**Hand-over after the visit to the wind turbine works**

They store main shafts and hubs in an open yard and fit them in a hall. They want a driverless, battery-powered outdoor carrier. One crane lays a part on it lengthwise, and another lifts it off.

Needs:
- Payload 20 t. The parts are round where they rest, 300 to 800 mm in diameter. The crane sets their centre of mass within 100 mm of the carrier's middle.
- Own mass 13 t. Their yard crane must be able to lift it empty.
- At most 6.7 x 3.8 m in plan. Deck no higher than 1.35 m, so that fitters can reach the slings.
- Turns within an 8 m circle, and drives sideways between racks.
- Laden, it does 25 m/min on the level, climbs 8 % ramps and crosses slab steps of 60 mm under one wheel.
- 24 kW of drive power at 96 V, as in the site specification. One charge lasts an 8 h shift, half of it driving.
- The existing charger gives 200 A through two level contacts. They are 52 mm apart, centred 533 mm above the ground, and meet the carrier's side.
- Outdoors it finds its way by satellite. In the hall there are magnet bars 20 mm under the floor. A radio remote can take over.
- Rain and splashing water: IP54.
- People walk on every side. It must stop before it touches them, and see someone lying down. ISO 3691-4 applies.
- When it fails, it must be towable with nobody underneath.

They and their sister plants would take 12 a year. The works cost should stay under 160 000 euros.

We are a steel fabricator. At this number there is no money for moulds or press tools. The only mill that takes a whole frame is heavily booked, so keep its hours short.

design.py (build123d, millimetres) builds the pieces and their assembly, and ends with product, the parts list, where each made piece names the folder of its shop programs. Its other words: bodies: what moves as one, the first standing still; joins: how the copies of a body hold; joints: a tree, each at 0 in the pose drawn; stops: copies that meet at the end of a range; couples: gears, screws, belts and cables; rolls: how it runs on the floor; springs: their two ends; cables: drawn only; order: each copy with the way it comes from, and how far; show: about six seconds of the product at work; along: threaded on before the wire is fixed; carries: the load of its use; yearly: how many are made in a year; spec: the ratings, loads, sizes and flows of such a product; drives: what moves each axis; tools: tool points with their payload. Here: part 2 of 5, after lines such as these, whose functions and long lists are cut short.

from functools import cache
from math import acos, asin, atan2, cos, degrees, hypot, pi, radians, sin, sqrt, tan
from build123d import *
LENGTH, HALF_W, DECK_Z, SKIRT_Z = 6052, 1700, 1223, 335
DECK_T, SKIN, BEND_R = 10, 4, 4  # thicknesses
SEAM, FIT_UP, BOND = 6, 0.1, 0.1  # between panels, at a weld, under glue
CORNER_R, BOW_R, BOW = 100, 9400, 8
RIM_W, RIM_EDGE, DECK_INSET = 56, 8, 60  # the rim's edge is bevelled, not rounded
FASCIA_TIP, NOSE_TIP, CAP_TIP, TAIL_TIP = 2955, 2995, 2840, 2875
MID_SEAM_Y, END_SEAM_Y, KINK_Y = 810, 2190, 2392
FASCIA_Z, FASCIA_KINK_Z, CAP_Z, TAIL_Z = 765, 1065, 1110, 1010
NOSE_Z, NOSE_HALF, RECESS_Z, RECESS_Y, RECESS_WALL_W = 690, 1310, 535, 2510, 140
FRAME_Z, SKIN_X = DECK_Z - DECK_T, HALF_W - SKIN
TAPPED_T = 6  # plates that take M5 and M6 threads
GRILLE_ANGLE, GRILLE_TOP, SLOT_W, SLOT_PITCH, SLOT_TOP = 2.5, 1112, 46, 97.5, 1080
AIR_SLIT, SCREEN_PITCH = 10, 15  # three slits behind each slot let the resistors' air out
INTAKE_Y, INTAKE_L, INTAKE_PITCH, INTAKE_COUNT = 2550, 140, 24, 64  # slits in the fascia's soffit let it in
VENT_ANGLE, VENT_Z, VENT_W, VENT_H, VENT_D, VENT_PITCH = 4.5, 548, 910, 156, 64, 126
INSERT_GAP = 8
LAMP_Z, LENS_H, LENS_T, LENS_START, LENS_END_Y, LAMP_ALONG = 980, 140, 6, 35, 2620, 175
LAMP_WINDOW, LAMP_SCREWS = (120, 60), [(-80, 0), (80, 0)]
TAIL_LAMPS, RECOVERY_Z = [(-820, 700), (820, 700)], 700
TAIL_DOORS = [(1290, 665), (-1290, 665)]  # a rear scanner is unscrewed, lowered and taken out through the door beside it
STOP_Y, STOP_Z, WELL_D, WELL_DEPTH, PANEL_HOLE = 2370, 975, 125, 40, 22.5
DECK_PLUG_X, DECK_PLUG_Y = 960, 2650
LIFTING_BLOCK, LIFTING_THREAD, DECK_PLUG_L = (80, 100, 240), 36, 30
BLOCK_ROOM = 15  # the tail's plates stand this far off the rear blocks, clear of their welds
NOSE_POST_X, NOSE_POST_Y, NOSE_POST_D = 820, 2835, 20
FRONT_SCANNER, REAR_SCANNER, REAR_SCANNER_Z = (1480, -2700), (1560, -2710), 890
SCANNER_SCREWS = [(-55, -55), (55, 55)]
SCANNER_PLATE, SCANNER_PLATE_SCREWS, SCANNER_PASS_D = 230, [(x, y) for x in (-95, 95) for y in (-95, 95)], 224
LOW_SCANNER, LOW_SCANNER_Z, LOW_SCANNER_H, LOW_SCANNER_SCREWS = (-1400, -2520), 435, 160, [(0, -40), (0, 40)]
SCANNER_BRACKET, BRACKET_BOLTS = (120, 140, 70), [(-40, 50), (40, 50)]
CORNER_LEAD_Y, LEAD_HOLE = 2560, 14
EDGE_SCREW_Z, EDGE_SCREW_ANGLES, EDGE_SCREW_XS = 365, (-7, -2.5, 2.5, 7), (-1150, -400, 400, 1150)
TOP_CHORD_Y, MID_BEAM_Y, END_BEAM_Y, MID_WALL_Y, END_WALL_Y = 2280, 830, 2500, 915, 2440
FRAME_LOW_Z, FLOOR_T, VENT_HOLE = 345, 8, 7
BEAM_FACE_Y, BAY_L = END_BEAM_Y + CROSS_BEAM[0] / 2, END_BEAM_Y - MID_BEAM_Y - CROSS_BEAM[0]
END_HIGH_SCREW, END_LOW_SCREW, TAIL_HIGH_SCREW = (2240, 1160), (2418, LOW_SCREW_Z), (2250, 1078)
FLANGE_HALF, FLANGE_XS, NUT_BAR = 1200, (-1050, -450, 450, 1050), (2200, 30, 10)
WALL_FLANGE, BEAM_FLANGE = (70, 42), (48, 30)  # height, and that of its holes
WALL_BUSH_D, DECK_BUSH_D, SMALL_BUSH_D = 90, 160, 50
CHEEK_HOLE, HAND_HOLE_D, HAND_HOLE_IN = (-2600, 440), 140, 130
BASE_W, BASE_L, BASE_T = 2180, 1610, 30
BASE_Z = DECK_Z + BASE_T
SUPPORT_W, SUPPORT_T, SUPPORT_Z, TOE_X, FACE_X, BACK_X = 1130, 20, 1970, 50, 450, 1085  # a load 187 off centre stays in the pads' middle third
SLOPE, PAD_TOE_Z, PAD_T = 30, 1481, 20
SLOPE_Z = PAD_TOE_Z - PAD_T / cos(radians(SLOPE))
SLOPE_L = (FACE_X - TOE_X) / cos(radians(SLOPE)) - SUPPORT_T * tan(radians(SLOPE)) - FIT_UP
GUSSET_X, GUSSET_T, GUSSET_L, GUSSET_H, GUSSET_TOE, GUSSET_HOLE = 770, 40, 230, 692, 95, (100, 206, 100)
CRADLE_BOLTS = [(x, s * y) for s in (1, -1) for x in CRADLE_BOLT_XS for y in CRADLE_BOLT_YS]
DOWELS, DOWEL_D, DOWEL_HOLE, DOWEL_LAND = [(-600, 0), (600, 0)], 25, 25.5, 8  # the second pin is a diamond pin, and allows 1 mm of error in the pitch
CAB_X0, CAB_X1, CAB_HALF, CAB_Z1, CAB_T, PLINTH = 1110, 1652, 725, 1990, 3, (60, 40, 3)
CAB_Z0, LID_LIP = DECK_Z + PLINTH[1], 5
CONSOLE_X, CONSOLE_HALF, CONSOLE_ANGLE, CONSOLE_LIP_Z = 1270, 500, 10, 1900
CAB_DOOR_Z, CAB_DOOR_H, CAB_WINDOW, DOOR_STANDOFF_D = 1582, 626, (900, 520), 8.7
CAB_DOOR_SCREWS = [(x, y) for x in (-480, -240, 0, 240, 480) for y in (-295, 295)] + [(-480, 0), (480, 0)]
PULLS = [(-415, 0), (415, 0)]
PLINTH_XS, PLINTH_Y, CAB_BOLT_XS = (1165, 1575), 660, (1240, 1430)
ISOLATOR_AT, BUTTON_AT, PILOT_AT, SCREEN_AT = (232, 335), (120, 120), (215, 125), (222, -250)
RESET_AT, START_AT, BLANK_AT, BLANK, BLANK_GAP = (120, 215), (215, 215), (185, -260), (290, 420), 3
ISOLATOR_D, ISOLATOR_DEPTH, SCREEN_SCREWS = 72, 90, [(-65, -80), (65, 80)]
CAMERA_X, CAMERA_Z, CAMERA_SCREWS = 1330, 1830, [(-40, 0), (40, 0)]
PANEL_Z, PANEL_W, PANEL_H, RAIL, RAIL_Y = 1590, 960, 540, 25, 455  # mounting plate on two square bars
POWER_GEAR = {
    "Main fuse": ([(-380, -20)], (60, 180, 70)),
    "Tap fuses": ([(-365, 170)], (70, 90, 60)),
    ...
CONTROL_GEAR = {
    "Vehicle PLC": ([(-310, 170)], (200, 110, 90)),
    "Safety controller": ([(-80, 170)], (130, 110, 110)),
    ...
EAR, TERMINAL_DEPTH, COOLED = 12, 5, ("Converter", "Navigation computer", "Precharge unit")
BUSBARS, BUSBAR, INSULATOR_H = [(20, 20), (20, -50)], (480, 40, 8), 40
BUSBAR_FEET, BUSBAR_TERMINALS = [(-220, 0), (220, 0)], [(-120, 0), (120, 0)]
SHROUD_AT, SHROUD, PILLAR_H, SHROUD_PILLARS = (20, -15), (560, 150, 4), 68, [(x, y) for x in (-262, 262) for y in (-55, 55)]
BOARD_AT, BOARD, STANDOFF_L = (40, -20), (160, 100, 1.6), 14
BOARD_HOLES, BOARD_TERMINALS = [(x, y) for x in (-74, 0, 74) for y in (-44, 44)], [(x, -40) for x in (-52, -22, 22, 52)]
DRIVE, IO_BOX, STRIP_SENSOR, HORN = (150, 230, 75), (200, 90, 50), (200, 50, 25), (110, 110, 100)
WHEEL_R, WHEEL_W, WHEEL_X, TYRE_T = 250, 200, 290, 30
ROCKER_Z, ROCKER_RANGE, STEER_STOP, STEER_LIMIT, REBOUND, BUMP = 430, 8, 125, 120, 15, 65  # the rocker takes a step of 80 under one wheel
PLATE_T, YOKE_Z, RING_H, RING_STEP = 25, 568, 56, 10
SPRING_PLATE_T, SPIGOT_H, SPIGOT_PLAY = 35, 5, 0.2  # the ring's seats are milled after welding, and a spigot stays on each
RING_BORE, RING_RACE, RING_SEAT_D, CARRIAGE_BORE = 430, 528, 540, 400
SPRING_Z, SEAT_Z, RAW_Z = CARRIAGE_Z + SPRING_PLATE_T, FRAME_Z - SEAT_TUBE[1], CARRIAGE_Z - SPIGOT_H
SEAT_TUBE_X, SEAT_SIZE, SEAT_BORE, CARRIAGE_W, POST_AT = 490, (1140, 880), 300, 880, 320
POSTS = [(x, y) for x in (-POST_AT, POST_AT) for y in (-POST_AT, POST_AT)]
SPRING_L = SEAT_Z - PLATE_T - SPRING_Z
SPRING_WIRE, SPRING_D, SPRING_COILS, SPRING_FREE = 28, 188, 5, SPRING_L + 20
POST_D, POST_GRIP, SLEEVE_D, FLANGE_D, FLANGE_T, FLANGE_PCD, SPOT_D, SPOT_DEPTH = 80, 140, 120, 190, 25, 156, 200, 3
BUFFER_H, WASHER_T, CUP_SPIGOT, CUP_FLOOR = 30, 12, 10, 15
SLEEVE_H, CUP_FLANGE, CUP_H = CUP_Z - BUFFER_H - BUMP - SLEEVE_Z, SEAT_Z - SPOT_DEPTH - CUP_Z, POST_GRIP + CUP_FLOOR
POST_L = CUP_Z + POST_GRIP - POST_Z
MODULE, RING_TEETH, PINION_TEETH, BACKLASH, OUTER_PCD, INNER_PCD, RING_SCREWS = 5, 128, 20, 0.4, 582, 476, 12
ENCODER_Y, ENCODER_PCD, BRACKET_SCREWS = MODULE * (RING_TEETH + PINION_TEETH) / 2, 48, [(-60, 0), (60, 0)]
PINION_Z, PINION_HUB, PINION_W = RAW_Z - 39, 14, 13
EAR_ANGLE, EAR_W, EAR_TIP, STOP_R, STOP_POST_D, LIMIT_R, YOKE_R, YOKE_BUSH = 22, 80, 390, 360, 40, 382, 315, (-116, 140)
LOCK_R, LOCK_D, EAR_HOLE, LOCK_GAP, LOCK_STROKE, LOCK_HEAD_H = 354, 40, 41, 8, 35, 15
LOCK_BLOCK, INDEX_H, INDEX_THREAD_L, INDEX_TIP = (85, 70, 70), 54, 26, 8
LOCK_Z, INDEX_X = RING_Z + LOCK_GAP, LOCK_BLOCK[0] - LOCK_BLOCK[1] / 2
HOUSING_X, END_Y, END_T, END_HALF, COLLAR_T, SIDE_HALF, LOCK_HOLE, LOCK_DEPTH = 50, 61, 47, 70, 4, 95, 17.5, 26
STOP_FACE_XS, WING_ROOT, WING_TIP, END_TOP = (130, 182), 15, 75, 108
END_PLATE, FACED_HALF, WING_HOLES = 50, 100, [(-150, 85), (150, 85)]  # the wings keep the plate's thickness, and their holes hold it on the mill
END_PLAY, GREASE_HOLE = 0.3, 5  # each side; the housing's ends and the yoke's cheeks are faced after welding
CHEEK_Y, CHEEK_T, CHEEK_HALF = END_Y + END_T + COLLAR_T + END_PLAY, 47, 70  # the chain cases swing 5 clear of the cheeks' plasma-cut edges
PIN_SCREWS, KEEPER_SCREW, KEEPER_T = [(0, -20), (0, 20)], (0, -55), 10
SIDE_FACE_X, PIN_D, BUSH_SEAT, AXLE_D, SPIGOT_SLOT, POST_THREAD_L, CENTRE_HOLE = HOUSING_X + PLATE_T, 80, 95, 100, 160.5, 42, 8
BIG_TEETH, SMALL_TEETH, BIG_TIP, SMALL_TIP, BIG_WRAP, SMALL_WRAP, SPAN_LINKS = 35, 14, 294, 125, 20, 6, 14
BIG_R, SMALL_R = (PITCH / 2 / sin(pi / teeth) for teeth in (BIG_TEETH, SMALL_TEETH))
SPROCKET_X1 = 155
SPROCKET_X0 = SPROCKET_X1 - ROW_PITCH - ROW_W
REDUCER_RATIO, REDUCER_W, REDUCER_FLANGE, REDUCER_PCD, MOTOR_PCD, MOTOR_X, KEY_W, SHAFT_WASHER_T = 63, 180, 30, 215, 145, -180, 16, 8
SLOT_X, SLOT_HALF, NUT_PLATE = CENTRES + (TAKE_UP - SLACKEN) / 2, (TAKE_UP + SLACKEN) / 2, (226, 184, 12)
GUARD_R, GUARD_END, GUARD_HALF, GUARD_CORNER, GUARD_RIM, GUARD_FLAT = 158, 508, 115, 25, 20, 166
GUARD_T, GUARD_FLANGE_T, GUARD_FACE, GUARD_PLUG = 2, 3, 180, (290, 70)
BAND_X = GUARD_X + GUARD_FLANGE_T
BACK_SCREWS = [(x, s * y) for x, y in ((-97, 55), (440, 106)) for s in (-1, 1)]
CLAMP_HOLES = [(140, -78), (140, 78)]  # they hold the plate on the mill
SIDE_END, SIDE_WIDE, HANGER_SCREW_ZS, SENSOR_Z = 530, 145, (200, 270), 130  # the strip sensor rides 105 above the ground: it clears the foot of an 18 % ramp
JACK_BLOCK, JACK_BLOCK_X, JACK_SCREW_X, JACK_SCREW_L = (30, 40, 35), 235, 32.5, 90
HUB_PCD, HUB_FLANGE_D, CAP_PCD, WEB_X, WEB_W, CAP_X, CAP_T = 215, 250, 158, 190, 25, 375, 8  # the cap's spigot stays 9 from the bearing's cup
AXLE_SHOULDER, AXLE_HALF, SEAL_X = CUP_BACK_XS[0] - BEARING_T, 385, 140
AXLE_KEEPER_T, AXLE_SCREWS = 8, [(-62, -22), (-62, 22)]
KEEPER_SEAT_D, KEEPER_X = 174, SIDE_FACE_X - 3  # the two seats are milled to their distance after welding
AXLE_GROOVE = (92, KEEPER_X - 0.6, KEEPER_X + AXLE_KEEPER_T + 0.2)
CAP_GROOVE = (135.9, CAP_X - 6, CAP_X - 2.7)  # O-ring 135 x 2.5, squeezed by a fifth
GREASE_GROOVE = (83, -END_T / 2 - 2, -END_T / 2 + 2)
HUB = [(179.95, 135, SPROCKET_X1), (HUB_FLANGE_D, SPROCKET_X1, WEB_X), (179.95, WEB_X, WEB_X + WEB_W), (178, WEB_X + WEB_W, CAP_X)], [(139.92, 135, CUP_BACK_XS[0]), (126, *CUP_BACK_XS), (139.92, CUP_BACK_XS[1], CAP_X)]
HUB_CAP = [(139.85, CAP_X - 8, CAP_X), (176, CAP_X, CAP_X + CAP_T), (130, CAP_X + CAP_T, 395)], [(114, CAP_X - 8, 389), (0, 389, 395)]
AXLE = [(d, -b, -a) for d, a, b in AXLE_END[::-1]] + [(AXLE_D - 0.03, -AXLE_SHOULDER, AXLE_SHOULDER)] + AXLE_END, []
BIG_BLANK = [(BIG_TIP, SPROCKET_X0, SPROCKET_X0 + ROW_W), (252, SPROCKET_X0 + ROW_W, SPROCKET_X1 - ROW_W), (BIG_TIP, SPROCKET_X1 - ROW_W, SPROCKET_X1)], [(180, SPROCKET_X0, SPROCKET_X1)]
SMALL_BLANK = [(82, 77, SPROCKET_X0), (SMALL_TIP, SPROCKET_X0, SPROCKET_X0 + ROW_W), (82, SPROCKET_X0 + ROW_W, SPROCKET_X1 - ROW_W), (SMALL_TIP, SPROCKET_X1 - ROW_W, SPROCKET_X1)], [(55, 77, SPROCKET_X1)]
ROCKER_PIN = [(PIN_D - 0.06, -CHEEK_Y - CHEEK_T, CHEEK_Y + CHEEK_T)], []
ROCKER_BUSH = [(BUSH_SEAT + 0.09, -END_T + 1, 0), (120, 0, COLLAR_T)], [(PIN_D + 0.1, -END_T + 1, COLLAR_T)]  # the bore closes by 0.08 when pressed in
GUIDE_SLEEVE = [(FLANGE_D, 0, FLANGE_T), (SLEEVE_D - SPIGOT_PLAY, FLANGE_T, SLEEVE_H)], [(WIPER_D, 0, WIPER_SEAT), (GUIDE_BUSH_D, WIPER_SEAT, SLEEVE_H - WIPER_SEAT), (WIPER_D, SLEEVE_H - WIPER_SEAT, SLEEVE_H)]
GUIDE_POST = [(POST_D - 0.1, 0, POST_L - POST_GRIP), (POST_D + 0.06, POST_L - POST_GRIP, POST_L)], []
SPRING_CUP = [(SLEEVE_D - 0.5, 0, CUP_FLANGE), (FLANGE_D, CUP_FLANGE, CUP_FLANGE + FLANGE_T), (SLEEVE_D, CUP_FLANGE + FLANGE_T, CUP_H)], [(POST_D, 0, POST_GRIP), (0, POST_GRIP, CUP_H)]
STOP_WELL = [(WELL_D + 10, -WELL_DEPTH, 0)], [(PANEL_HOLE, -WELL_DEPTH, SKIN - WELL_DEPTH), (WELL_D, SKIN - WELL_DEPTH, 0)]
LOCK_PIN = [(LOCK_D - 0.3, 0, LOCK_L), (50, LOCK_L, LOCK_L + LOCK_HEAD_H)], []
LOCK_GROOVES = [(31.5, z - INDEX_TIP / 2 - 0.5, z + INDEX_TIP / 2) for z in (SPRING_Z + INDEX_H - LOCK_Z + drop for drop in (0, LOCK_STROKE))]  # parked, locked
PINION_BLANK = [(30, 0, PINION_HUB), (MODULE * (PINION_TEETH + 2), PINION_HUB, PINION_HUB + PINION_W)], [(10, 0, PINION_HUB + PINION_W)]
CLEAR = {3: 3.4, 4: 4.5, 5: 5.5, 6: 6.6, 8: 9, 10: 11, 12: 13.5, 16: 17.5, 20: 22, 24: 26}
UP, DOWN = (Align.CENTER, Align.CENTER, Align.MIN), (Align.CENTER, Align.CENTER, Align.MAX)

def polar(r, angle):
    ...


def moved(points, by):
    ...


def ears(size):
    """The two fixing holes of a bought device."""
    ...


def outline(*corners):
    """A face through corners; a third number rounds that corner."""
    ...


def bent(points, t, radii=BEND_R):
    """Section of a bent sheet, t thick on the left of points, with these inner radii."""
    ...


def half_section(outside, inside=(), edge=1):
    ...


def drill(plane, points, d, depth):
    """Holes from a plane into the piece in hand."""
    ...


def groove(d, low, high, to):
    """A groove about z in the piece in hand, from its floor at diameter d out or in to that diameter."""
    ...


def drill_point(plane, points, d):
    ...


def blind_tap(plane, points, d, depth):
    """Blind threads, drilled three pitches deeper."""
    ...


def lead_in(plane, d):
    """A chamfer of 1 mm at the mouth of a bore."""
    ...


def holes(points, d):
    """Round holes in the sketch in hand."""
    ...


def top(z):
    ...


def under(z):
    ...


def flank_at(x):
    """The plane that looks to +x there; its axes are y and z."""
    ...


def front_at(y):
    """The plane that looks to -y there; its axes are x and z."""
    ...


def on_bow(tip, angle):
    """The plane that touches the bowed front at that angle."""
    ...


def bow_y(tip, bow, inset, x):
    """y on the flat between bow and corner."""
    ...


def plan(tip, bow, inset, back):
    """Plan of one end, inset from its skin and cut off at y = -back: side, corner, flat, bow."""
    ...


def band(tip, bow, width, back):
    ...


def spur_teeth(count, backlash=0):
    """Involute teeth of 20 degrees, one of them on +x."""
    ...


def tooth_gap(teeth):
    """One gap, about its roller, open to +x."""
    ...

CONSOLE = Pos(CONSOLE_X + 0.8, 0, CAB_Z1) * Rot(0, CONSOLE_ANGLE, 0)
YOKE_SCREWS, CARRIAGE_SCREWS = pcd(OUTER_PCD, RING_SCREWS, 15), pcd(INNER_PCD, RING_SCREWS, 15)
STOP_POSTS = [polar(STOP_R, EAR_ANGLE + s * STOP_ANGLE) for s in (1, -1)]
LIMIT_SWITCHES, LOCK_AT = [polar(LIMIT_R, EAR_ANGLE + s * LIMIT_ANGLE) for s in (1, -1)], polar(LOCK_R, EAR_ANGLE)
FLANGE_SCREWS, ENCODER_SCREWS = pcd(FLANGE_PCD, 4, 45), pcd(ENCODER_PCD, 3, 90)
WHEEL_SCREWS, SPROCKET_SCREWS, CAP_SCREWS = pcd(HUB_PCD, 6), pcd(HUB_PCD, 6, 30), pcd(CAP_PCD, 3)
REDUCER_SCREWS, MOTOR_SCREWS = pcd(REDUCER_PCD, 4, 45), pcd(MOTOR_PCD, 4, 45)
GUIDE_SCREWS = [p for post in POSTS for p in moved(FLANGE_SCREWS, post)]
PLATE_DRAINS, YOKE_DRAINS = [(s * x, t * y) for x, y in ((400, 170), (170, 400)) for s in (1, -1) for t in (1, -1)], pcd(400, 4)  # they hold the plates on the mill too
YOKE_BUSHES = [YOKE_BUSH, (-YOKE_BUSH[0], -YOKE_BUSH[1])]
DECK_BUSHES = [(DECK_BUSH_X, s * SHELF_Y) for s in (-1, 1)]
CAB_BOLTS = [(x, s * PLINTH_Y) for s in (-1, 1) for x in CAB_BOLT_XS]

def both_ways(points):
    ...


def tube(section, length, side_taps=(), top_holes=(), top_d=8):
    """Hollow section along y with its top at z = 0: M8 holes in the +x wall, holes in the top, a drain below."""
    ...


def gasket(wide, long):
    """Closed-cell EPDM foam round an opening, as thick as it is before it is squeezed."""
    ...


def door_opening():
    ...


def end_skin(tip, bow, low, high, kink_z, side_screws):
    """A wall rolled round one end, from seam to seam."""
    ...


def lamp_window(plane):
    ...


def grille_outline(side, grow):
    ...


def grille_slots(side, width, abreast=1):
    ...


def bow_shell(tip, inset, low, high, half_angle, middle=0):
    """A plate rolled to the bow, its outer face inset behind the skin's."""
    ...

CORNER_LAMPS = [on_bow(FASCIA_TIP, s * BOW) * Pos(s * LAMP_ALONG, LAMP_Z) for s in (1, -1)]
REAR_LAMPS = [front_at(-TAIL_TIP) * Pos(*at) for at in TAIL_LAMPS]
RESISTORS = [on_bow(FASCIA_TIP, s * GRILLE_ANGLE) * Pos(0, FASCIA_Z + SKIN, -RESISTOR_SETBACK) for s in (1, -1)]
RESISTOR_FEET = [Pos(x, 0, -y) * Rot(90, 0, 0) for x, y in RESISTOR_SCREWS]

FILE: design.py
FRONT_EDGE_SCREWS = [on_bow(NOSE_TIP, angle) * Pos(0, EDGE_SCREW_Z) for angle in EDGE_SCREW_ANGLES]
REAR_EDGE_SCREWS = [front_at(-TAIL_TIP) * Pos(x, EDGE_SCREW_Z) for x in EDGE_SCREW_XS]


def make_fascia():
    with BuildPart() as piece:
        add(end_skin(FASCIA_TIP, BOW, FASCIA_Z, FRAME_Z, FASCIA_KINK_Z, [END_HIGH_SCREW, TAIL_HIGH_SCREW]))
        for side, lamp in zip((1, -1), CORNER_LAMPS):
            extrude(on_bow(FASCIA_TIP, side * GRILLE_ANGLE) * grille_outline(side, INSERT_GAP), 40, both=True, mode=Mode.SUBTRACT)
            lamp_window(lamp)
    return piece.part


def grille(side):
    plane = on_bow(FASCIA_TIP, side * GRILLE_ANGLE)
    with BuildPart() as piece:
        add(bow_shell(FASCIA_TIP, 0, FASCIA_Z, FRAME_Z, GRILLE_ANGLE, side * GRILLE_ANGLE))
        extrude(plane * grille_outline(side, 0), 40, both=True, mode=Mode.INTERSECT)
        extrude(plane * grille_slots(side, SLOT_W), 40, both=True, mode=Mode.SUBTRACT)
    return piece.part


def make_right_grille():
    return grille(1)


def make_left_grille():
    return grille(-1)


def make_grille_screen():
    """Carries both grilles; its slits let air out and keep fingers out."""
    with BuildPart() as piece:
        add(bow_shell(FASCIA_TIP, SKIN + FIT_UP, 850, 1150, 2 * GRILLE_ANGLE))
        for side in (1, -1):
            extrude(on_bow(FASCIA_TIP, side * GRILLE_ANGLE) * grille_slots(side, AIR_SLIT, 3), 40, both=True, mode=Mode.SUBTRACT)
    return piece.part


def rim(tip, bow):
    with BuildPart() as piece:
        extrude(band(tip, bow, RIM_W, END_SEAM_Y + SEAM / 2), DECK_T)
        outer = plan(tip, bow, 0, END_SEAM_Y).wire()
        chamfer([e for e in piece.edges().group_by(Axis.Z)[-1] if outer.distance_to(e @ 0.5) < DECK_T + 0.01], RIM_EDGE)
    return piece.part


def make_fascia_rim():
    return rim(FASCIA_TIP, BOW)


def make_cap_rim():
    return rim(CAP_TIP, 0)


def end_plate(tip, bow, half, back, flange, hole_d):
    """A level plate inside one end's skin, with a flange turned up to bolt it to the frame."""
    with BuildPart() as piece:
        with BuildSketch():
            add(plan(tip, bow, SKIN + FIT_UP, back + SKIN + BEND_R + 2))
            Rectangle(2 * half, 2 * LENGTH, mode=Mode.INTERSECT)
        extrude(amount=SKIN)
        extrude(Plane.YZ * bent([(-back - 20, 0), (-back, 0), (-back, flange[0])], SKIN), FLANGE_HALF, both=True)
        drill(front_at(-back - SKIN), [(x, flange[1]) for x in FLANGE_XS], hole_d, SKIN)
    return piece.part


def make_fascia_soffit():
    """Carries the braking resistors; their fans draw through its slits, from the gap over the nose."""
    feet = [(resistor * foot).position for resistor in RESISTORS for foot in RESISTOR_FEET]
    with BuildPart() as piece:
        add(end_plate(FASCIA_TIP, BOW, HALF_W, END_WALL_Y, WALL_FLANGE, CLEAR[10]))
        with BuildSketch(), Locations((0, -INTAKE_Y)), GridLocations(INTAKE_PITCH, 0, INTAKE_COUNT, 1):
            SlotOverall(INTAKE_L, AIR_SLIT, rotation=90)
        extrude(amount=SKIN, mode=Mode.SUBTRACT)
        drill(top(SKIN), [(foot.X, foot.Y) for foot in feet], CLEAR[8], SKIN)
    return piece.part


def make_nose_top():
    return end_plate(NOSE_TIP, BOW, NOSE_HALF, END_WALL_Y, WALL_FLANGE, CLEAR[10])


def end_floor(tip, bow, screws):
    """A hand hole behind each screw of the safety edge; they drain the shell too."""
    with BuildPart() as piece:
        add(end_plate(tip, bow, NOSE_HALF, END_WALL_Y, WALL_FLANGE, CLEAR[10]))
        drill(top(SKIN), [(plane.position.X, plane.position.Y + HAND_HOLE_IN) for plane in screws], HAND_HOLE_D, SKIN)
    return piece.part


def make_nose_floor():
    return end_floor(NOSE_TIP, BOW, FRONT_EDGE_SCREWS)


def make_tail_floor():
    return end_floor(TAIL_TIP, 0, REAR_EDGE_SCREWS)


def make_nut_bar():
    """Welded behind a flange, it takes the bolts from the bulkhead."""
    with BuildPart() as piece:
        Box(*NUT_BAR, align=DOWN)
        drill(top(0), [(x, 0) for x in FLANGE_XS], 10, NUT_BAR[2])
    return piece.part


def beam_plate(tip):
    """An end plate on the rear beam, notched round the lifting blocks."""
    with BuildPart() as piece:
        add(end_plate(tip, 0, HALF_W, BEAM_FACE_Y, BEAM_FLANGE, CLEAR[8]))
        with BuildSketch(), Locations(*both_ways([(DECK_PLUG_X, -DECK_PLUG_Y)])):
            RectangleRounded(LIFTING_BLOCK[0] + 2 * BLOCK_ROOM, LIFTING_BLOCK[1] + 2 * BLOCK_ROOM, 10)
        extrude(amount=BEAM_FLANGE[0], mode=Mode.SUBTRACT)
    return piece.part


def make_cap_soffit():
    return beam_plate(CAP_TIP)


def make_tail_top():
    with BuildPart() as piece:
        add(beam_plate(TAIL_TIP))
        with BuildSketch(), Locations(*both_ways(moved([REAR_SCANNER], (0, 50)))):
            RectangleRounded(210, 310, 50)
        extrude(amount=SKIN, mode=Mode.SUBTRACT)
    return piece.part


VENT_HOLES = [((i - 2.5) * VENT_PITCH, VENT_Z) for i in range(6)]


def vent_outline(grow):
    with BuildSketch() as face, Locations((0, VENT_Z)):
        RectangleRounded(VENT_W + 2 * grow, VENT_H + 2 * grow, 20 + grow)
    return face.sketch


def make_nose_skin():
    step = [on_bow(NOSE_TIP, BOW) * Pos(8, 0, depth) for depth in (50, -50)]
    recess = [(p.position.X, p.position.Y) for p in step] + [(NOSE_HALF, -RECESS_Y), (HALF_W + 1, -RECESS_Y), (HALF_W + 1, -NOSE_TIP)]
    with BuildPart() as piece:
        add(end_skin(NOSE_TIP, BOW, SKIRT_Z, FASCIA_Z - SEAM, FASCIA_KINK_Z, [END_LOW_SCREW]))
        with Locations((0, -RECESS_Y, NOSE_Z)):
            Box(LENGTH, LENGTH, DECK_Z, align=(Align.CENTER, Align.MAX, Align.MIN), mode=Mode.SUBTRACT)
        for side in (1, -1):
            extrude(top(RECESS_Z) * outline(*[(side * x, y) for x, y in recess]), DECK_Z, dir=(0, 0, 1), mode=Mode.SUBTRACT)
            extrude(on_bow(NOSE_TIP, side * VENT_ANGLE) * vent_outline(INSERT_GAP), 40, both=True, mode=Mode.SUBTRACT)
        for plane in FRONT_EDGE_SCREWS:
            drill(plane, [(0, 0)], CLEAR[6], SKIN + 1)
        drill(front_at(-NOSE_TIP), [(0, EDGE_SCREW_Z)], LEAD_HOLE, SKIN + 1)
    return piece.part


def make_vent_plate():
    with BuildPart() as piece:
        add(bow_shell(NOSE_TIP, 0, SKIRT_Z, NOSE_Z, 3))
        with BuildSketch(front_at(-NOSE_TIP)):
            add(vent_outline(0))
            holes(VENT_HOLES, VENT_D)
        extrude(amount=40, both=True, mode=Mode.INTERSECT)
    return piece.part


def make_vent_screen():
    with BuildPart() as piece:
        add(bow_shell(NOSE_TIP, SKIN + FIT_UP, VENT_Z - 110, VENT_Z + 110, 3))
        drill(front_at(-NOSE_TIP), VENT_HOLES, 11, 40)
    return piece.part


def make_nose_cheek():
    tip = bow_y(NOSE_TIP, BOW, SKIN + FIT_UP, NOSE_HALF + SKIN)
    with BuildPart() as piece:
        with BuildSketch():
            add(outline((tip, SKIRT_Z), (-END_WALL_Y - 10, SKIRT_Z), (-END_WALL_Y - 10, NOSE_Z), (tip, NOSE_Z)))
            holes([CHEEK_HOLE], SMALL_BUSH_D)
        extrude(amount=SKIN / 2, both=True)
    return piece.part


def make_recess_wall():
    with BuildPart() as piece:
        Box(RECESS_WALL_W, FASCIA_Z - SEAM - RECESS_Z, SKIN, align=(Align.CENTER, Align.MIN, Align.CENTER))
    return piece.part


def make_nose_post():
    """Stands in the gap over the nose, and props the fascia."""
    with BuildPart() as piece:
        Cylinder(NOSE_POST_D / 2, FASCIA_Z - NOSE_Z, align=UP)
    return piece.part


def scanner_shelf(tip, bow, inner, back, t, opening, opening_d, screws, screw_d):
    with BuildPart() as piece:
        with BuildSketch():
            add(plan(tip, bow, SKIN + FIT_UP, back))
            with Locations((inner, 0)):
                Rectangle(HALF_W, 2 * LENGTH, align=(Align.MIN, Align.CENTER), mode=Mode.INTERSECT)
            holes([opening], opening_d)
            holes(moved(screws, opening), screw_d)
        extrude(amount=t / 2, both=True)
    return piece.part


def make_nose_shelf():
    return scanner_shelf(NOSE_TIP, BOW, NOSE_HALF + SKIN, RECESS_Y - SKIN, SKIN, FRONT_SCANNER, 40, both_ways(SCANNER_SCREWS), CLEAR[8])


def make_tail_shelf():
    """The scanner goes up through it, on a plate that is screwed on from below."""
    margin = SCANNER_PLATE / 2 + 20
    return scanner_shelf(TAIL_TIP, 0, REAR_SCANNER[0] - margin, -REAR_SCANNER[1] - margin, TAPPED_T, REAR_SCANNER, SCANNER_PASS_D, SCANNER_PLATE_SCREWS, 6)


def make_scanner_plate():
    with BuildPart() as piece:
        with BuildSketch():
            RectangleRounded(SCANNER_PLATE, SCANNER_PLATE, 20)
            holes([(0, 0)], 40)
            holes(SCANNER_SCREWS, CLEAR[8])
            holes(SCANNER_PLATE_SCREWS, CLEAR[6])
        extrude(amount=-SKIN)
    return piece.part


def make_scanner_bracket():
    """Bolted to an end bulkhead, it holds a low scanner up in the open corner of the shell."""
    wide, reach, high = SCANNER_BRACKET
    at = (0, LOW_SCANNER[1] + END_WALL_Y)
    with BuildPart() as piece:
        extrude(Plane.YZ * bent([(-reach, 0), (0, 0), (0, high)], TAPPED_T, 2 * BEND_R), wide / 2, both=True)
        drill(top(TAPPED_T), [at], 30, TAPPED_T)
        drill(top(TAPPED_T), moved(LOW_SCANNER_SCREWS, at), CLEAR[8], TAPPED_T)
        drill(front_at(-TAPPED_T), BRACKET_BOLTS, 6, TAPPED_T)
    return piece.part


def make_tail_cap():
    return end_skin(CAP_TIP, 0, CAP_Z, FRAME_Z, CAP_Z - SEAM, [END_HIGH_SCREW])


def make_tail_skin():
    with BuildPart() as piece:
        add(end_skin(TAIL_TIP, 0, SKIRT_Z, CAP_Z - SEAM, CAP_Z - SEAM, [TAIL_HIGH_SCREW, END_LOW_SCREW]))
        with Locations((0, -RECESS_Y, TAIL_Z)):
            Box(LENGTH, LENGTH, DECK_Z, align=(Align.CENTER, Align.MAX, Align.MIN), mode=Mode.SUBTRACT)
        for lamp in REAR_LAMPS:
            lamp_window(lamp)
        drill(front_at(-TAIL_TIP), [(x, EDGE_SCREW_Z) for x in EDGE_SCREW_XS], CLEAR[6], SKIN)
        drill(front_at(-TAIL_TIP), [(0, EDGE_SCREW_Z)], LEAD_HOLE, SKIN)
        drill(front_at(-TAIL_TIP), [(0, RECOVERY_Z)], PANEL_HOLE, SKIN)
        with BuildSketch(front_at(-TAIL_TIP)), Locations(*TAIL_DOORS):
            add(door_opening())
        extrude(amount=-SKIN, mode=Mode.SUBTRACT)
    return piece.part


def make_stop_well():
    with BuildPart() as piece:
        revolve(half_section(*STOP_WELL, edge=0.5))
    return piece.part


def make_corner_lens():
    plane = on_bow(FASCIA_TIP, BOW)
    start = (plane * Pos(LENS_START, 0, 0)).position
    path = [(HALF_W, -LENS_END_Y), (HALF_W, bow_y(FASCIA_TIP, BOW, 0, HALF_W)), (start.X, start.Y)]
    with BuildPart() as piece:
        extrude(bent(path, LENS_T, CORNER_R), LENS_H / 2, both=True)
        fillet(piece.edges().filter_by(lambda e: abs(e.length - LENS_T) < 0.01), LENS_H / 2 - 5)
        drill(plane * Pos(LAMP_ALONG, 0, LENS_T), LAMP_SCREWS, CLEAR[6], LENS_T)
    return piece.part


# ---------------------------------------------------------------- cradle


def make_cradle_base():
    with BuildPart() as piece:
        with BuildSketch():
            RectangleRounded(BASE_W, BASE_L, 10)
            holes(CRADLE_BOLTS, CLEAR[24])
            holes(DOWELS, DOWEL_HOLE)
        extrude(amount=BASE_T)
    return piece.part


def make_support_side():
    knee = SLOPE_Z + (FACE_X - TOE_X) * tan(radians(SLOPE))
    with BuildPart() as piece:
        extrude(outline((TOE_X, BASE_Z), (BACK_X, BASE_Z), (BACK_X, SUPPORT_Z), (FACE_X, SUPPORT_Z), (FACE_X, knee), (TOE_X, SLOPE_Z)), SUPPORT_T / 2, both=True)
    return piece.part


def between_sides(length):
    """A plate that spans a support, from x = 0 on and from z = 0 down."""
    with BuildPart() as piece:
        Box(length, SUPPORT_W - 2 * SUPPORT_T, SUPPORT_T, align=(Align.MIN, Align.CENTER, Align.MAX))
    return piece.part


def make_support_web():
    return between_sides(SUPPORT_Z - SUPPORT_T - BASE_Z)


def make_support_top():
    return between_sides(BACK_X - FACE_X)


def make_support_slope():
    return between_sides(SLOPE_L)


def make_support_toe():
    return between_sides(SLOPE_Z - SUPPORT_T * cos(radians(SLOPE)) - FIT_UP - BASE_Z)


def make_support_rib():
    """Stands between the toe and the first web, and bears the slope."""
    near, far = TOE_X + SUPPORT_T, FACE_X
    below = lambda x: SLOPE_Z + (x - TOE_X) * tan(radians(SLOPE)) - SUPPORT_T / cos(radians(SLOPE)) - FIT_UP
    with BuildPart() as piece:
        extrude(outline((near, BASE_Z), (far, BASE_Z), (far, below(far)), (near, below(near))), SUPPORT_T / 2, both=True)
    return piece.part


def make_pad():
    with BuildPart() as piece:
        Box(SLOPE_L, SUPPORT_W, PAD_T, align=(Align.MIN, Align.CENTER, Align.MIN))
    return piece.part


def make_gusset():
    with BuildPart() as piece:
        with BuildSketch():
            add(outline((0, 0), (GUSSET_L, 0), (GUSSET_L, GUSSET_TOE, 60), (55, GUSSET_H, 60), (0, GUSSET_H)))
            holes([GUSSET_HOLE[:2]], GUSSET_HOLE[2])
        extrude(amount=GUSSET_T / 2, both=True)
    return piece.part


# ---------------------------------------------------------------- cabinets

CAMERAS = [front_at(-CAB_HALF) * Pos(CAMERA_X, CAMERA_Z), Rot(0, 0, 180) * front_at(-CAB_HALF) * Pos(-CAMERA_X, CAMERA_Z)]


def cabinet_plan(inset):
    x0, x1, y = CAB_X0 + inset, CAB_X1 - inset, CAB_HALF - inset
    return outline((x0, -y, 9 - inset), (x1, -y, CORNER_R - inset), (x1, y, CORNER_R - inset), (x0, y, 9 - inset))


def make_cabinet_wall():
    path = [(CAB_X1, CONSOLE_HALF), (CAB_X1, CAB_HALF), (CAB_X0, CAB_HALF), (CAB_X0, -CAB_HALF), (CAB_X1, -CAB_HALF), (CAB_X1, -CONSOLE_HALF)]
    with BuildPart() as piece:
        extrude(top(CAB_Z0) * bent(path, CAB_T, (CORNER_R - CAB_T, 9 - CAB_T, 9 - CAB_T, CORNER_R - CAB_T)), CAB_Z1 - CAB_T - CAB_Z0)
        for camera in CAMERAS:
            drill(camera, CAMERA_SCREWS, CLEAR[6], CAB_T)
            drill(camera, [(0, 0)], 30, CAB_T)
    return piece.part


def make_cabinet_lid():
    with BuildPart() as piece:
        with BuildSketch():
            add(cabinet_plan(-LID_LIP))
            with Locations((CONSOLE_X, 0)):
                Rectangle(CAB_X1, 2 * CONSOLE_HALF, align=(Align.MIN, Align.CENTER), mode=Mode.SUBTRACT)
        extrude(amount=-CAB_T)
    return piece.part


def make_cabinet_floor():
    with BuildPart() as piece:
        with BuildSketch():
            add(cabinet_plan(CAB_T + FIT_UP))
            holes(DECK_BUSHES, DECK_BUSH_D)
            holes(CAB_BOLTS, CLEAR[10])
        extrude(amount=SKIN)
    return piece.part


def make_cabinet_cheek():
    with BuildPart() as piece:
        Box(CAB_X1 - CAB_T - CONSOLE_X, CAB_Z1 - CAB_T - CONSOLE_LIP_Z, CAB_T, align=(Align.MIN, Align.MIN, Align.CENTER))
    return piece.part


def blank_outline(grow):
    with BuildSketch() as face:
        RectangleRounded(BLANK[0] + 2 * grow, BLANK[1] + 2 * grow, 6)
    return face.sketch


def console(screen):
    start = CONSOLE.position
    knee = CAB_Z1 - (CAB_X1 - start.X) * tan(radians(CONSOLE_ANGLE))
    with BuildPart() as piece:
        extrude(Plane.XZ * bent([(CAB_X1, CONSOLE_LIP_Z), (CAB_X1, knee), (start.X, CAB_Z1)], CAB_T, CAB_T), CONSOLE_HALF - FIT_UP, both=True)
        drill(CONSOLE, [BUTTON_AT, PILOT_AT, RESET_AT, START_AT], PANEL_HOLE, CAB_T)
        drill(CONSOLE, [ISOLATOR_AT], ISOLATOR_D + 1, CAB_T)
        if screen:
            drill(CONSOLE, [SCREEN_AT], 50, CAB_T)
            drill(CONSOLE, moved(SCREEN_SCREWS, SCREEN_AT), CLEAR[5], CAB_T)
        else:
            extrude(CONSOLE * Pos(*BLANK_AT) * blank_outline(0), CAB_T, both=True, mode=Mode.SUBTRACT)
    return piece.part


def make_power_console():
    return console(False)


def make_control_console():
    return console(True)


def make_console_blank():
    """A flush plate, bedded in sealant, where the other console has its screen."""
    with BuildPart() as piece:
        extrude(blank_outline(-BLANK_GAP), CAB_T)
    return piece.part


def make_blank_seat():
    with BuildPart() as piece:
        with BuildSketch():
            add(blank_outline(15))
            add(blank_outline(-25), mode=Mode.SUBTRACT)
        extrude(amount=-CAB_T)
    return piece.part


def make_cabinet_jamb():
    low, high = CAB_Z0 + SKIN - CAB_DOOR_Z, CONSOLE_LIP_Z - 2 - CAB_DOOR_Z
    half = [(CONSOLE_HALF + 40, low), (CONSOLE_HALF + 40, high), (CONSOLE_HALF - 4, high), (CONSOLE_HALF - 4, high + 14)]
    with BuildPart() as piece:
        with BuildSketch():
            add(outline(*half, *[(-y, z) for y, z in half[::-1]]))
            RectangleRounded(*CAB_WINDOW, 10, mode=Mode.SUBTRACT)
            holes(CAB_DOOR_SCREWS, DOOR_STANDOFF_D)
        extrude(amount=-SKIN)
    return piece.part


def make_door_gasket():
    return gasket(*CAB_WINDOW)


def make_cabinet_door():
    with BuildPart() as piece:
        with BuildSketch():
            RectangleRounded(2 * (CONSOLE_HALF - SEAM), CAB_DOOR_H, 3)
            holes(CAB_DOOR_SCREWS, CLEAR[6])
            holes(PULLS, PANEL_HOLE)
        extrude(amount=CAB_T)
    return piece.part


def make_plinth_rail():
    return tube(PLINTH, 2 * PLINTH_Y + PLINTH[0])


def make_plinth_end():
    with BuildPart() as piece:
        Box(PLINTH[0], PLINTH_XS[1] - PLINTH_XS[0] - PLINTH[0], PLINTH[1], align=DOWN)
        drill(top(0), [(0, x - sum(PLINTH_XS) / 2) for x in CAB_BOLT_XS], CLEAR[10], PLINTH[1])
    return piece.part


def gear_screws(gear):
    return [p for places, size in gear.values() for at in places for p in moved(ears(size), at)]


def mounting_plate(gear, more, d):
    with BuildPart() as piece:
        Box(PANEL_W, PANEL_H, TAPPED_T, align=DOWN)
        drill(top(0), gear_screws(gear), 5, TAPPED_T)
        drill(top(0), more, d, TAPPED_T)
    return piece.part


def make_plate_rail():
    with BuildPart() as piece:
        Box(RAIL, PANEL_H, RAIL, align=DOWN)
    return piece.part


def make_power_plate():
    return mounting_plate(POWER_GEAR, [p for at in BUSBARS for p in moved(BUSBAR_FEET, at)] + moved(SHROUD_PILLARS, SHROUD_AT), 6)


def make_control_plate():
    return mounting_plate(CONTROL_GEAR, moved(BOARD_HOLES, BOARD_AT), 4.2)


def make_busbar():
    with BuildPart() as piece:
        Box(*BUSBAR, align=UP)
        drill(top(BUSBAR[2]), BUSBAR_FEET, CLEAR[6], BUSBAR[2])
        drill(top(BUSBAR[2]), BUSBAR_TERMINALS, CLEAR[8], BUSBAR[2])
    return piece.part


def make_busbar_shroud():
    """Keeps fingers and tools off the bars; each cable fills its hole."""
    with BuildPart() as piece:
        with BuildSketch():
            RectangleRounded(*SHROUD[:2], 10)
            holes(SHROUD_PILLARS, CLEAR[6])
            holes([p for x, y in BUSBARS for p in moved(BUSBAR_TERMINALS, (x - SHROUD_AT[0], y - SHROUD_AT[1]))], 28)
        extrude(amount=SHROUD[2])
    return piece.part


def make_stop_board():
    with BuildPart() as piece:
        with BuildSketch():
            Rectangle(*BOARD[:2])
            holes(BOARD_HOLES, 3.2)
        extrude(amount=BOARD[2])
    return piece.part


# ---------------------------------------------------------------- drive unit


def turned(shape, edge=1):
    with BuildPart() as piece:
        revolve(half_section(*shape, edge=edge))
    return piece.part


def make_spring_plate():
    """z = 0 is the plane of its milled seats."""
    thick, spigot = SPRING_PLATE_T + SPIGOT_H, (RING_BORE - SPIGOT_PLAY) / 2
    with BuildPart() as piece:
        with BuildSketch(top(SPRING_PLATE_T)):
            RectangleRounded(CARRIAGE_W, CARRIAGE_W, CARRIAGE_W / 2 - POST_AT)
            holes([(0, 0)], CARRIAGE_BORE)
            holes(POSTS, SLEEVE_D)
            holes([(0, ENCODER_Y)], 70)
            holes(STOP_POSTS, STOP_POST_D)
            holes([LOCK_AT], LOCK_D)
        extrude(amount=-thick)
        revolve(Plane.XZ * outline((spigot - 1, -SPIGOT_H), (RING_SEAT_D / 2, -SPIGOT_H), (RING_SEAT_D / 2, 0), (spigot, 0), (spigot, 1 - SPIGOT_H)), mode=Mode.SUBTRACT)
        drill(under(-SPIGOT_H), POSTS, SPOT_D, SPIGOT_H)
        drill(top(SPRING_PLATE_T), CARRIAGE_SCREWS, CLEAR[16], thick)
        drill(top(SPRING_PLATE_T), GUIDE_SCREWS, 16, thick)
        drill(top(SPRING_PLATE_T), LIMIT_SWITCHES, 18, thick)
        drill(top(SPRING_PLATE_T), PLATE_DRAINS, VENT_HOLE, thick)
        blind_tap(under(-SPIGOT_H), moved(BRACKET_SCREWS, (0, -ENCODER_Y)), 8, 16)
    return piece.part


def make_stop_post():
    with BuildPart() as piece:
        Cylinder(STOP_POST_D / 2, SPRING_Z - YOKE_Z, align=UP)
    return piece.part


def make_lock_block():
    """Guides the lock pin, and holds its index bolt towards the service door."""
    with BuildPart() as piece:
        with Locations((INDEX_X, 0)):
            Box(*LOCK_BLOCK, align=(Align.MAX, Align.CENTER, Align.MIN))
        drill(top(LOCK_BLOCK[2]), [(0, 0)], LOCK_D, LOCK_BLOCK[2])
        drill(flank_at(INDEX_X), [(0, INDEX_H)], 16, INDEX_X)
    return piece.part


def make_lock_pin():
    """The index bolt holds it by one groove when it is parked, and by the other when it locks."""
    with BuildPart() as piece:
        revolve(half_section(*LOCK_PIN))
        for step in LOCK_GROOVES:
            groove(*step, LOCK_D)
    return piece.part

def make_guide_sleeve():
    with BuildPart() as piece:
        revolve(half_section(*GUIDE_SLEEVE))
        drill(top(FLANGE_T), FLANGE_SCREWS, CLEAR[16], FLANGE_T)
    return piece.part


def make_guide_post():
    with BuildPart() as piece:
        revolve(half_section(*GUIDE_POST))
        for end in (top(POST_L), under(0)):
            blind_tap(end, [(0, 0)], 24, POST_THREAD_L)
    return piece.part


def make_spring_cup():
    """Holds a post's upper end in a long press fit, and centres the spring."""
    with BuildPart() as piece:
        revolve(half_section(*SPRING_CUP))
        drill(top(CUP_H), [(0, 0)], CLEAR[24], CUP_FLOOR)
        drill(top(CUP_FLANGE + FLANGE_T), FLANGE_SCREWS, CLEAR[16], FLANGE_T)
    return piece.part


def washer(d, screw, t):
    with BuildPart() as piece:
        with BuildSketch():
            Circle(d / 2)
            holes([(0, 0)], CLEAR[screw])
        extrude(amount=t)
    return piece.part


def make_post_washer():
    return washer(110, 24, WASHER_T)


def make_shaft_washer():
    return washer(75, 20, SHAFT_WASHER_T)


def make_spring():
    return turned(([(SPRING_D, 0, SPRING_L)], [(SPRING_D - 2 * SPRING_WIRE, 0, SPRING_L)]), 0)


def make_encoder_bracket():
    with BuildPart() as piece:
        with BuildSketch():
            RectangleRounded(152, 76, 8)
            holes([(0, 0)], 36.3)
            holes(ENCODER_SCREWS, CLEAR[4])
            with Locations(*BRACKET_SCREWS):
                SlotOverall(CLEAR[8] + 5, CLEAR[8], rotation=90, mode=Mode.SUBTRACT)
        extrude(amount=-SKIN)
    return piece.part


def make_encoder_pinion():
    with BuildPart() as piece:
        revolve(half_section(*PINION_BLANK, edge=0.5))
        extrude(spur_teeth(PINION_TEETH, BACKLASH), PINION_HUB + PINION_W, dir=(0, 0, 1), mode=Mode.INTERSECT)
        for angle in (0, 90):
            drill(Rot(0, 0, angle) * flank_at(15), [(0, PINION_HUB / 2)], 5, 15)
    return piece.part


def make_yoke_plate():
    with BuildPart() as piece:
        with BuildSketch():
            Circle(YOKE_R)
            with PolarLocations(EAR_TIP, 1, EAR_ANGLE):
                RectangleRounded(100, EAR_W, 10, align=(Align.MAX, Align.CENTER))
            holes([LOCK_AT], EAR_HOLE)
        extrude(amount=PLATE_T)
        with Locations(top(PLATE_T)):
            Cylinder((RING_RACE - SPIGOT_PLAY) / 2, SPIGOT_H, align=UP)
        chamfer(piece.edges().group_by(Axis.Z)[-1], 1)
        drill(top(PLATE_T + SPIGOT_H), YOKE_BUSHES, SMALL_BUSH_D, PLATE_T + SPIGOT_H)
        drill(top(PLATE_T + SPIGOT_H), YOKE_DRAINS, VENT_HOLE, PLATE_T + SPIGOT_H)
        drill(top(PLATE_T), YOKE_SCREWS, CLEAR[16], PLATE_T)
    return piece.part


def make_yoke_cheek():
    rise, corner = YOKE_Z - ROCKER_Z, CHEEK_HALF - 4
    with BuildPart() as piece:
        with BuildSketch():
            add(outline((-CHEEK_HALF, rise), (-CHEEK_HALF, -CHEEK_HALF, corner), (CHEEK_HALF, -CHEEK_HALF, corner), (CHEEK_HALF, rise)))
            holes([(0, 0)], PIN_D)
        extrude(amount=CHEEK_T)
        lead_in(top(CHEEK_T), PIN_D)
        blind_tap(top(CHEEK_T), [KEEPER_SCREW], 10, 20)
    return piece.part


def make_rocker_pin():
    with BuildPart() as piece:
        revolve(half_section(*ROCKER_PIN, edge=2))
        blind_tap(top(CHEEK_Y + CHEEK_T), PIN_SCREWS, 10, 20)
    return piece.part


def make_pin_keeper():
    with BuildPart() as piece:
        with BuildSketch():
            with Locations((0, -17.5)):
                RectangleRounded(50, 110, 12)
            holes(PIN_SCREWS + [KEEPER_SCREW], CLEAR[10])
        extrude(amount=KEEPER_T)
    return piece.part


def make_rocker_bush():
    with BuildPart() as piece:
        revolve(half_section(*ROCKER_BUSH))
        groove(*GREASE_GROOVE, PIN_D)
        drill(flank_at(BUSH_SEAT / 2 + 1), [(0, -END_T / 2)], GREASE_HOLE, BUSH_SEAT / 2)
    return piece.part


def make_housing_side():
    half = [(-END_Y - END_T, SIDE_HALF), (190, SIDE_HALF, 40), (245, SIDE_WIDE, 40), (SIDE_END, SIDE_WIDE, 20)]
    with BuildPart() as piece:
        with BuildSketch():
            add(outline(*half, *[(x, -y, *r) for x, y, *r in half[::-1]]))
            holes([(0, 0)], AXLE_D)
            holes(BACK_SCREWS + AXLE_SCREWS, 6)
            holes(CLAMP_HOLES, CLEAR[6])
            with Locations((SLOT_X, 0)):
                SlotCenterToCenter(2 * SLOT_HALF, SPIGOT_SLOT, mode=Mode.SUBTRACT)
                with Locations(*REDUCER_SCREWS):
                    SlotCenterToCenter(2 * SLOT_HALF, CLEAR[12], mode=Mode.SUBTRACT)
        extrude(amount=PLATE_T)
        drill(top(PLATE_T), [(0, 0)], KEEPER_SEAT_D, SIDE_FACE_X - KEEPER_X)
        lead_in(top(KEEPER_X - HOUSING_X), AXLE_D)
        blind_tap(flank_at(SIDE_END), [(z - WHEEL_R, PLATE_T / 2) for z in HANGER_SCREW_ZS], 8, 14)
    return piece.part


HANGER_X = HOUSING_X + PLATE_T / 2
HANGER_SCREWS = [(HANGER_X, z) for z in HANGER_SCREW_ZS]


def make_sensor_hanger():
    half, low, high, head = STRIP_SENSOR[0] / 2 + 2 * EAR, SENSOR_Z - 20, SENSOR_Z + 20, HANGER_SCREW_ZS[1] + 18
    near, far = HANGER_X - 18, HANGER_X + 18
    with BuildPart() as piece:
        with BuildSketch():
            add(outline((-half, low, 5), (half, low, 5), (half, high, 5), (far, high, 15), (far, head, 8), (near, head, 8), (near, high, 15), (-half, high, 5)))
            holes(HANGER_SCREWS, CLEAR[8])
            holes(moved(ears(STRIP_SENSOR), (0, SENSOR_Z)), 5)
        extrude(amount=-TAPPED_T)
    return piece.part


# The inner and outer end of a stop face, which lies level when the rocker has swung right over
STOP_FACE = [(x, (YOKE_Z - ROCKER_Z - x * sin(radians(ROCKER_RANGE))) / cos(radians(ROCKER_RANGE))) for x in STOP_FACE_XS]


def make_housing_end():
    """Its two wings reach out over the chain cases, and stop the rocker against the yoke plate."""
    axle, (inner, outer) = WHEEL_R - ROCKER_Z, STOP_FACE
    waist = axle + SIDE_HALF + 8
    half = [(HOUSING_X, axle - SIDE_HALF + 10), (HOUSING_X, waist, 12), (END_HALF, waist + END_HALF - HOUSING_X), (END_HALF, WING_ROOT, 12), (outer[0], WING_TIP, 10)]
    half += [outer, inner, (inner[0] - (inner[1] - END_TOP), END_TOP, 12)]
    with BuildPart() as piece:
        with BuildSketch():
            add(outline(*half, *[(-x, *rest) for x, *rest in half[::-1]]))
            holes([(0, 0)], BUSH_SEAT)
            holes([(0, axle)], 16)
            holes(WING_HOLES, VENT_HOLE)
        extrude(amount=END_PLATE)
        with Locations(top(END_T)):
            Box(2 * FACED_HALF, 2 * ROCKER_Z, END_PLATE - END_T, align=UP, mode=Mode.SUBTRACT)
        lead_in(top(END_T), BUSH_SEAT)
        drill(flank_at(END_HALF), [(0, END_T / 2)], 8, END_HALF)
    return piece.part


def make_jack_block():
    with BuildPart() as piece:
        Box(*JACK_BLOCK)
        drill(flank_at(JACK_BLOCK[0] / 2), [(0, 0)], 12, JACK_BLOCK[0])
    return piece.part


def make_axle():
    with BuildPart() as piece:
        revolve(half_section(*AXLE, edge=1.5))
        d, low, high = AXLE_GROOVE
        for s in (1, -1):
            groove(d, s * low, s * high, AXLE_D)
        drill(flank_at(AXLE_D / 2), [(0, 0)], LOCK_HOLE, LOCK_DEPTH)
        drill_point(flank_at(AXLE_D / 2 - LOCK_DEPTH), [(0, 0)], LOCK_HOLE)
        for end in (top(AXLE_HALF), under(-AXLE_HALF)):
            with Locations(end):
                Cone(0, CENTRE_HOLE / 2, CENTRE_HOLE / 2 * sqrt(3), align=DOWN, mode=Mode.SUBTRACT)
    return piece.part


def make_axle_keeper():
    """Lies in a groove of the axle and takes the wheels' side force; the axle bolt only keeps the axle from turning."""
    with BuildPart() as piece:
        with BuildSketch():
            add(outline((-32, -46), (-32, 46), (-50, 46, 10), (-74, 28, 10), (-74, -28, 10), (-50, -46, 10)))
            holes([(0, 0)], AXLE_GROOVE[0] + 0.6)
            holes(AXLE_SCREWS, CLEAR[6])
        extrude(amount=AXLE_KEEPER_T)
    return piece.part


def make_wheel_hub():
    with BuildPart() as piece:
        revolve(half_section(*HUB))
        drill(top(WEB_X), WHEEL_SCREWS, 16, WEB_X - SPROCKET_X1)
        drill(top(WEB_X), SPROCKET_SCREWS, 12, WEB_X - SPROCKET_X1)
        blind_tap(top(CAP_X), CAP_SCREWS, 6, 14)
    return piece.part


def make_hub_cap():
    with BuildPart() as piece:
        revolve(half_section(*HUB_CAP))
        groove(*CAP_GROOVE, CAP_PCD)
        drill(top(CAP_X + CAP_T), CAP_SCREWS, CLEAR[6], CAP_T)
    return piece.part


def sprocket(blank, teeth, radius, first):
    with BuildPart() as piece:
        revolve(half_section(*blank))
        with BuildSketch(top(SPROCKET_X0)), PolarLocations(radius, teeth, first):
            add(tooth_gap(teeth))
        extrude(amount=SPROCKET_X1 - SPROCKET_X0, mode=Mode.SUBTRACT)
    return piece.part


def make_wheel_sprocket():
    with BuildPart() as piece:
        add(sprocket(BIG_BLANK, BIG_TEETH, BIG_R, 180))
        drill(top(SPROCKET_X1), SPROCKET_SCREWS, CLEAR[12], SPROCKET_X1 - SPROCKET_X0)
    return piece.part


KEYWAY_TO = 31.8  # DIN 6885 key 16 x 10 on a 55 mm shaft


def make_drive_sprocket():
    with BuildPart() as piece:
        add(sprocket(SMALL_BLANK, SMALL_TEETH, SMALL_R, 0))
        Box(KEYWAY_TO, KEY_W, SPROCKET_X1, align=(Align.MIN, Align.CENTER, Align.MIN), mode=Mode.SUBTRACT)
    return piece.part


def make_nut_plate():
    """Slides with the reducer: it takes the four bolts, which are worked from the motor's side, and covers the slots."""
    with BuildPart() as piece:
        with BuildSketch():
            RectangleRounded(*NUT_PLATE[:2], 16)
            holes([(0, 0)], SMALL_BLANK[0][0][0] + 4)
            holes(REDUCER_SCREWS, 12)
        extrude(amount=NUT_PLATE[2])
    return piece.part


GUARD_KNEE = Vector(GUARD_END - GUARD_CORNER, GUARD_HALF - GUARD_CORNER)
GUARD_NORMAL = degrees(atan2(GUARD_KNEE.Y, GUARD_KNEE.X) + acos((GUARD_R - GUARD_CORNER) / GUARD_KNEE.length))  # of the case's straight runs
GUARD_SCREW_OUT = 13


def guard_run(along, grow):
    """A point on the upper straight run of the chain case."""
    return tuple(Vector(polar(GUARD_R + grow, GUARD_NORMAL)) + Vector(polar(along, GUARD_NORMAL - 90)))[:2]


GUARD_SCREWS = [polar(GUARD_R + GUARD_SCREW_OUT, 120), guard_run(170, GUARD_SCREW_OUT), guard_run(350, GUARD_SCREW_OUT), (GUARD_END + GUARD_SCREW_OUT, 65)]
GUARD_SCREWS = [(x, s * y) for x, y in GUARD_SCREWS for s in (1, -1)] + [(-GUARD_R - GUARD_SCREW_OUT, 0)]


def guard_outline(grow):
    """The inside of the chain case, grown by that much; it is cut flat at top and bottom."""
    r = GUARD_CORNER + grow
    (x0, y0), (x1, y1, _) = guard_run(0, grow), GUARD_KNEE + Vector(polar(r, GUARD_NORMAL))
    with BuildSketch() as face:
        with BuildLine():
            ThreePointArc((x0, y0), (-GUARD_R - grow, 0), (x0, -y0))
            for s in (1, -1):
                Line((x0, s * y0), (x1, s * y1))
                RadiusArc((x1, s * y1), (GUARD_END + grow, s * GUARD_KNEE.Y), s * r)
            Line((GUARD_END + grow, -GUARD_KNEE.Y), (GUARD_END + grow, GUARD_KNEE.Y))
        make_face()
        Rectangle(4 * GUARD_END, 2 * GUARD_FLAT, mode=Mode.INTERSECT)
    return face.sketch


def make_guard_back():
    """The housing side closes its two windows, in which the axle keeper and the nut plate lie."""
    with BuildPart() as piece:
        with BuildSketch():
            add(guard_outline(GUARD_RIM))
            with Locations((-12, 0)):
                RectangleRounded(136, 112, 12, mode=Mode.SUBTRACT)
            with Locations((SLOT_X, 0)):
                RectangleRounded(NUT_PLATE[0] + 2 * SLOT_HALF + 4, NUT_PLATE[1] + 4, 16, mode=Mode.SUBTRACT)
            holes(BACK_SCREWS, CLEAR[6])
            holes(GUARD_SCREWS, 6)
        extrude(amount=TAPPED_T)
    return piece.part


def make_guard_flange():
    with BuildPart() as piece:
        with BuildSketch():
            add(guard_outline(GUARD_RIM))
            add(guard_outline(0), mode=Mode.SUBTRACT)
            holes(GUARD_SCREWS, CLEAR[6])
        extrude(amount=GUARD_FLANGE_T)
    return piece.part


BAND_W = GUARD_FACE - GUARD_T - BAND_X


def make_guard_band():
    """Half of the case's wall."""
    with BuildPart() as piece:
        with BuildSketch():
            add(guard_outline(GUARD_T))
            add(guard_outline(0), mode=Mode.SUBTRACT)
            with Locations((0, FIT_UP / 2)):
                Rectangle(4 * GUARD_END, GUARD_FLAT, align=(Align.CENTER, Align.MIN), mode=Mode.INTERSECT)
        extrude(amount=BAND_W / 2, both=True)
    return piece.part


def make_chain_guard():
    """The face of the case. A V-ring on the hub runs on it; behind its plug the chain is greased and its slack is felt."""
    with BuildPart() as piece:
        with BuildSketch():
            add(guard_outline(GUARD_T))
            holes([(0, 0)], HUB_FLANGE_D + 4)
            holes([GUARD_PLUG], SMALL_BUSH_D)
        extrude(amount=-GUARD_T)
    return piece.part


# ---------------------------------------------------------------- bought pieces

PLAY = 0.04


def roomy(steps):
    """The room in a case for what turns in it."""
    wide = [(d + PLAY, a, b) for d, a, b in steps]
    shifts = [0] + [PLAY / 2 * (1 if p[0] > q[0] else -1) for p, q in zip(wide, wide[1:])] + [0]
    return [(d, a + before, b + after) for (d, a, b), before, after in zip(wide, shifts, shifts[1:])]


def hexagon(across_flats, low, high):
    with BuildPart() as piece:
        with BuildSketch(top(low)):
            RegularPolygon(across_flats / 2, 6, major_radius=False)
        extrude(amount=high - low)
    return piece.part


def shank(d, length):
    return [(0, -length), (d / 2 - 0.6, -length), (d / 2, 0.6 - length)]


@cache
def cap_screw(d, length):  # ISO 4762
    head, key = {3: (5.5, 2.5), 4: (7, 3), 5: (8.5, 4), 6: (10, 5), 8: (13, 6), 10: (16, 8), 12: (18, 10), 16: (24, 14)}[d]
    with BuildPart() as piece:
        revolve(Plane.XZ * outline(*shank(d, length), (d / 2, 0), (head / 2, 0), (head / 2, 0.9 * d), (0.44 * head, d), (0, d)))
        add(hexagon(key, 0.45 * d, d), mode=Mode.SUBTRACT)
    return piece.part


@cache
def hex_bolt(d, length):  # ISO 4017
    flats, high = {8: (13, 5.3), 10: (16, 6.4), 12: (18, 7.5), 16: (24, 10), 20: (30, 12.5), 24: (36, 15)}[d]
    with BuildPart() as piece:
        revolve(Plane.XZ * outline(*shank(d, length), (d / 2, 0), (0, 0)))
        add(hexagon(flats, 0, high))
    return piece.part


@cache
def button_screw(d, length):  # ISO 7380
    head, high, key = {6: (10.5, 3.3, 4), 8: (14, 4.4, 5)}[d]
    with BuildPart() as piece:
        revolve(Plane.XZ * outline(*shank(d, length), (d / 2, 0), (head / 2, 0), (head / 2, 0.15 * high), (0.4 * head, high, high), (0, high)))
        add(hexagon(key, 0.4 * high, high), mode=Mode.SUBTRACT)
    return piece.part


def make_hatch_screw():  # ISO 10642 M8 x 20
    with BuildPart() as piece:
        revolve(Plane.XZ * outline(*shank(8, 20), (4, -4.96), (8.96, 0), (0, 0)))
        add(hexagon(5, -3.5, 0), mode=Mode.SUBTRACT)
    return piece.part


def set_screw(d, length):  # ISO 4026
    key, deep = {5: (2.5, 3.9), 36: (19, 15)}[d]
    with BuildPart() as piece:
        revolve(Plane.XZ * outline(*shank(d, length), (d / 2, 0), (0, 0)))
        add(hexagon(key, -deep, 0), mode=Mode.SUBTRACT)
    return piece.part


def nut(d, flats, high):
    with BuildPart() as piece:
        add(hexagon(flats, 0, high))
        Hole(d / 2)
    return piece.part
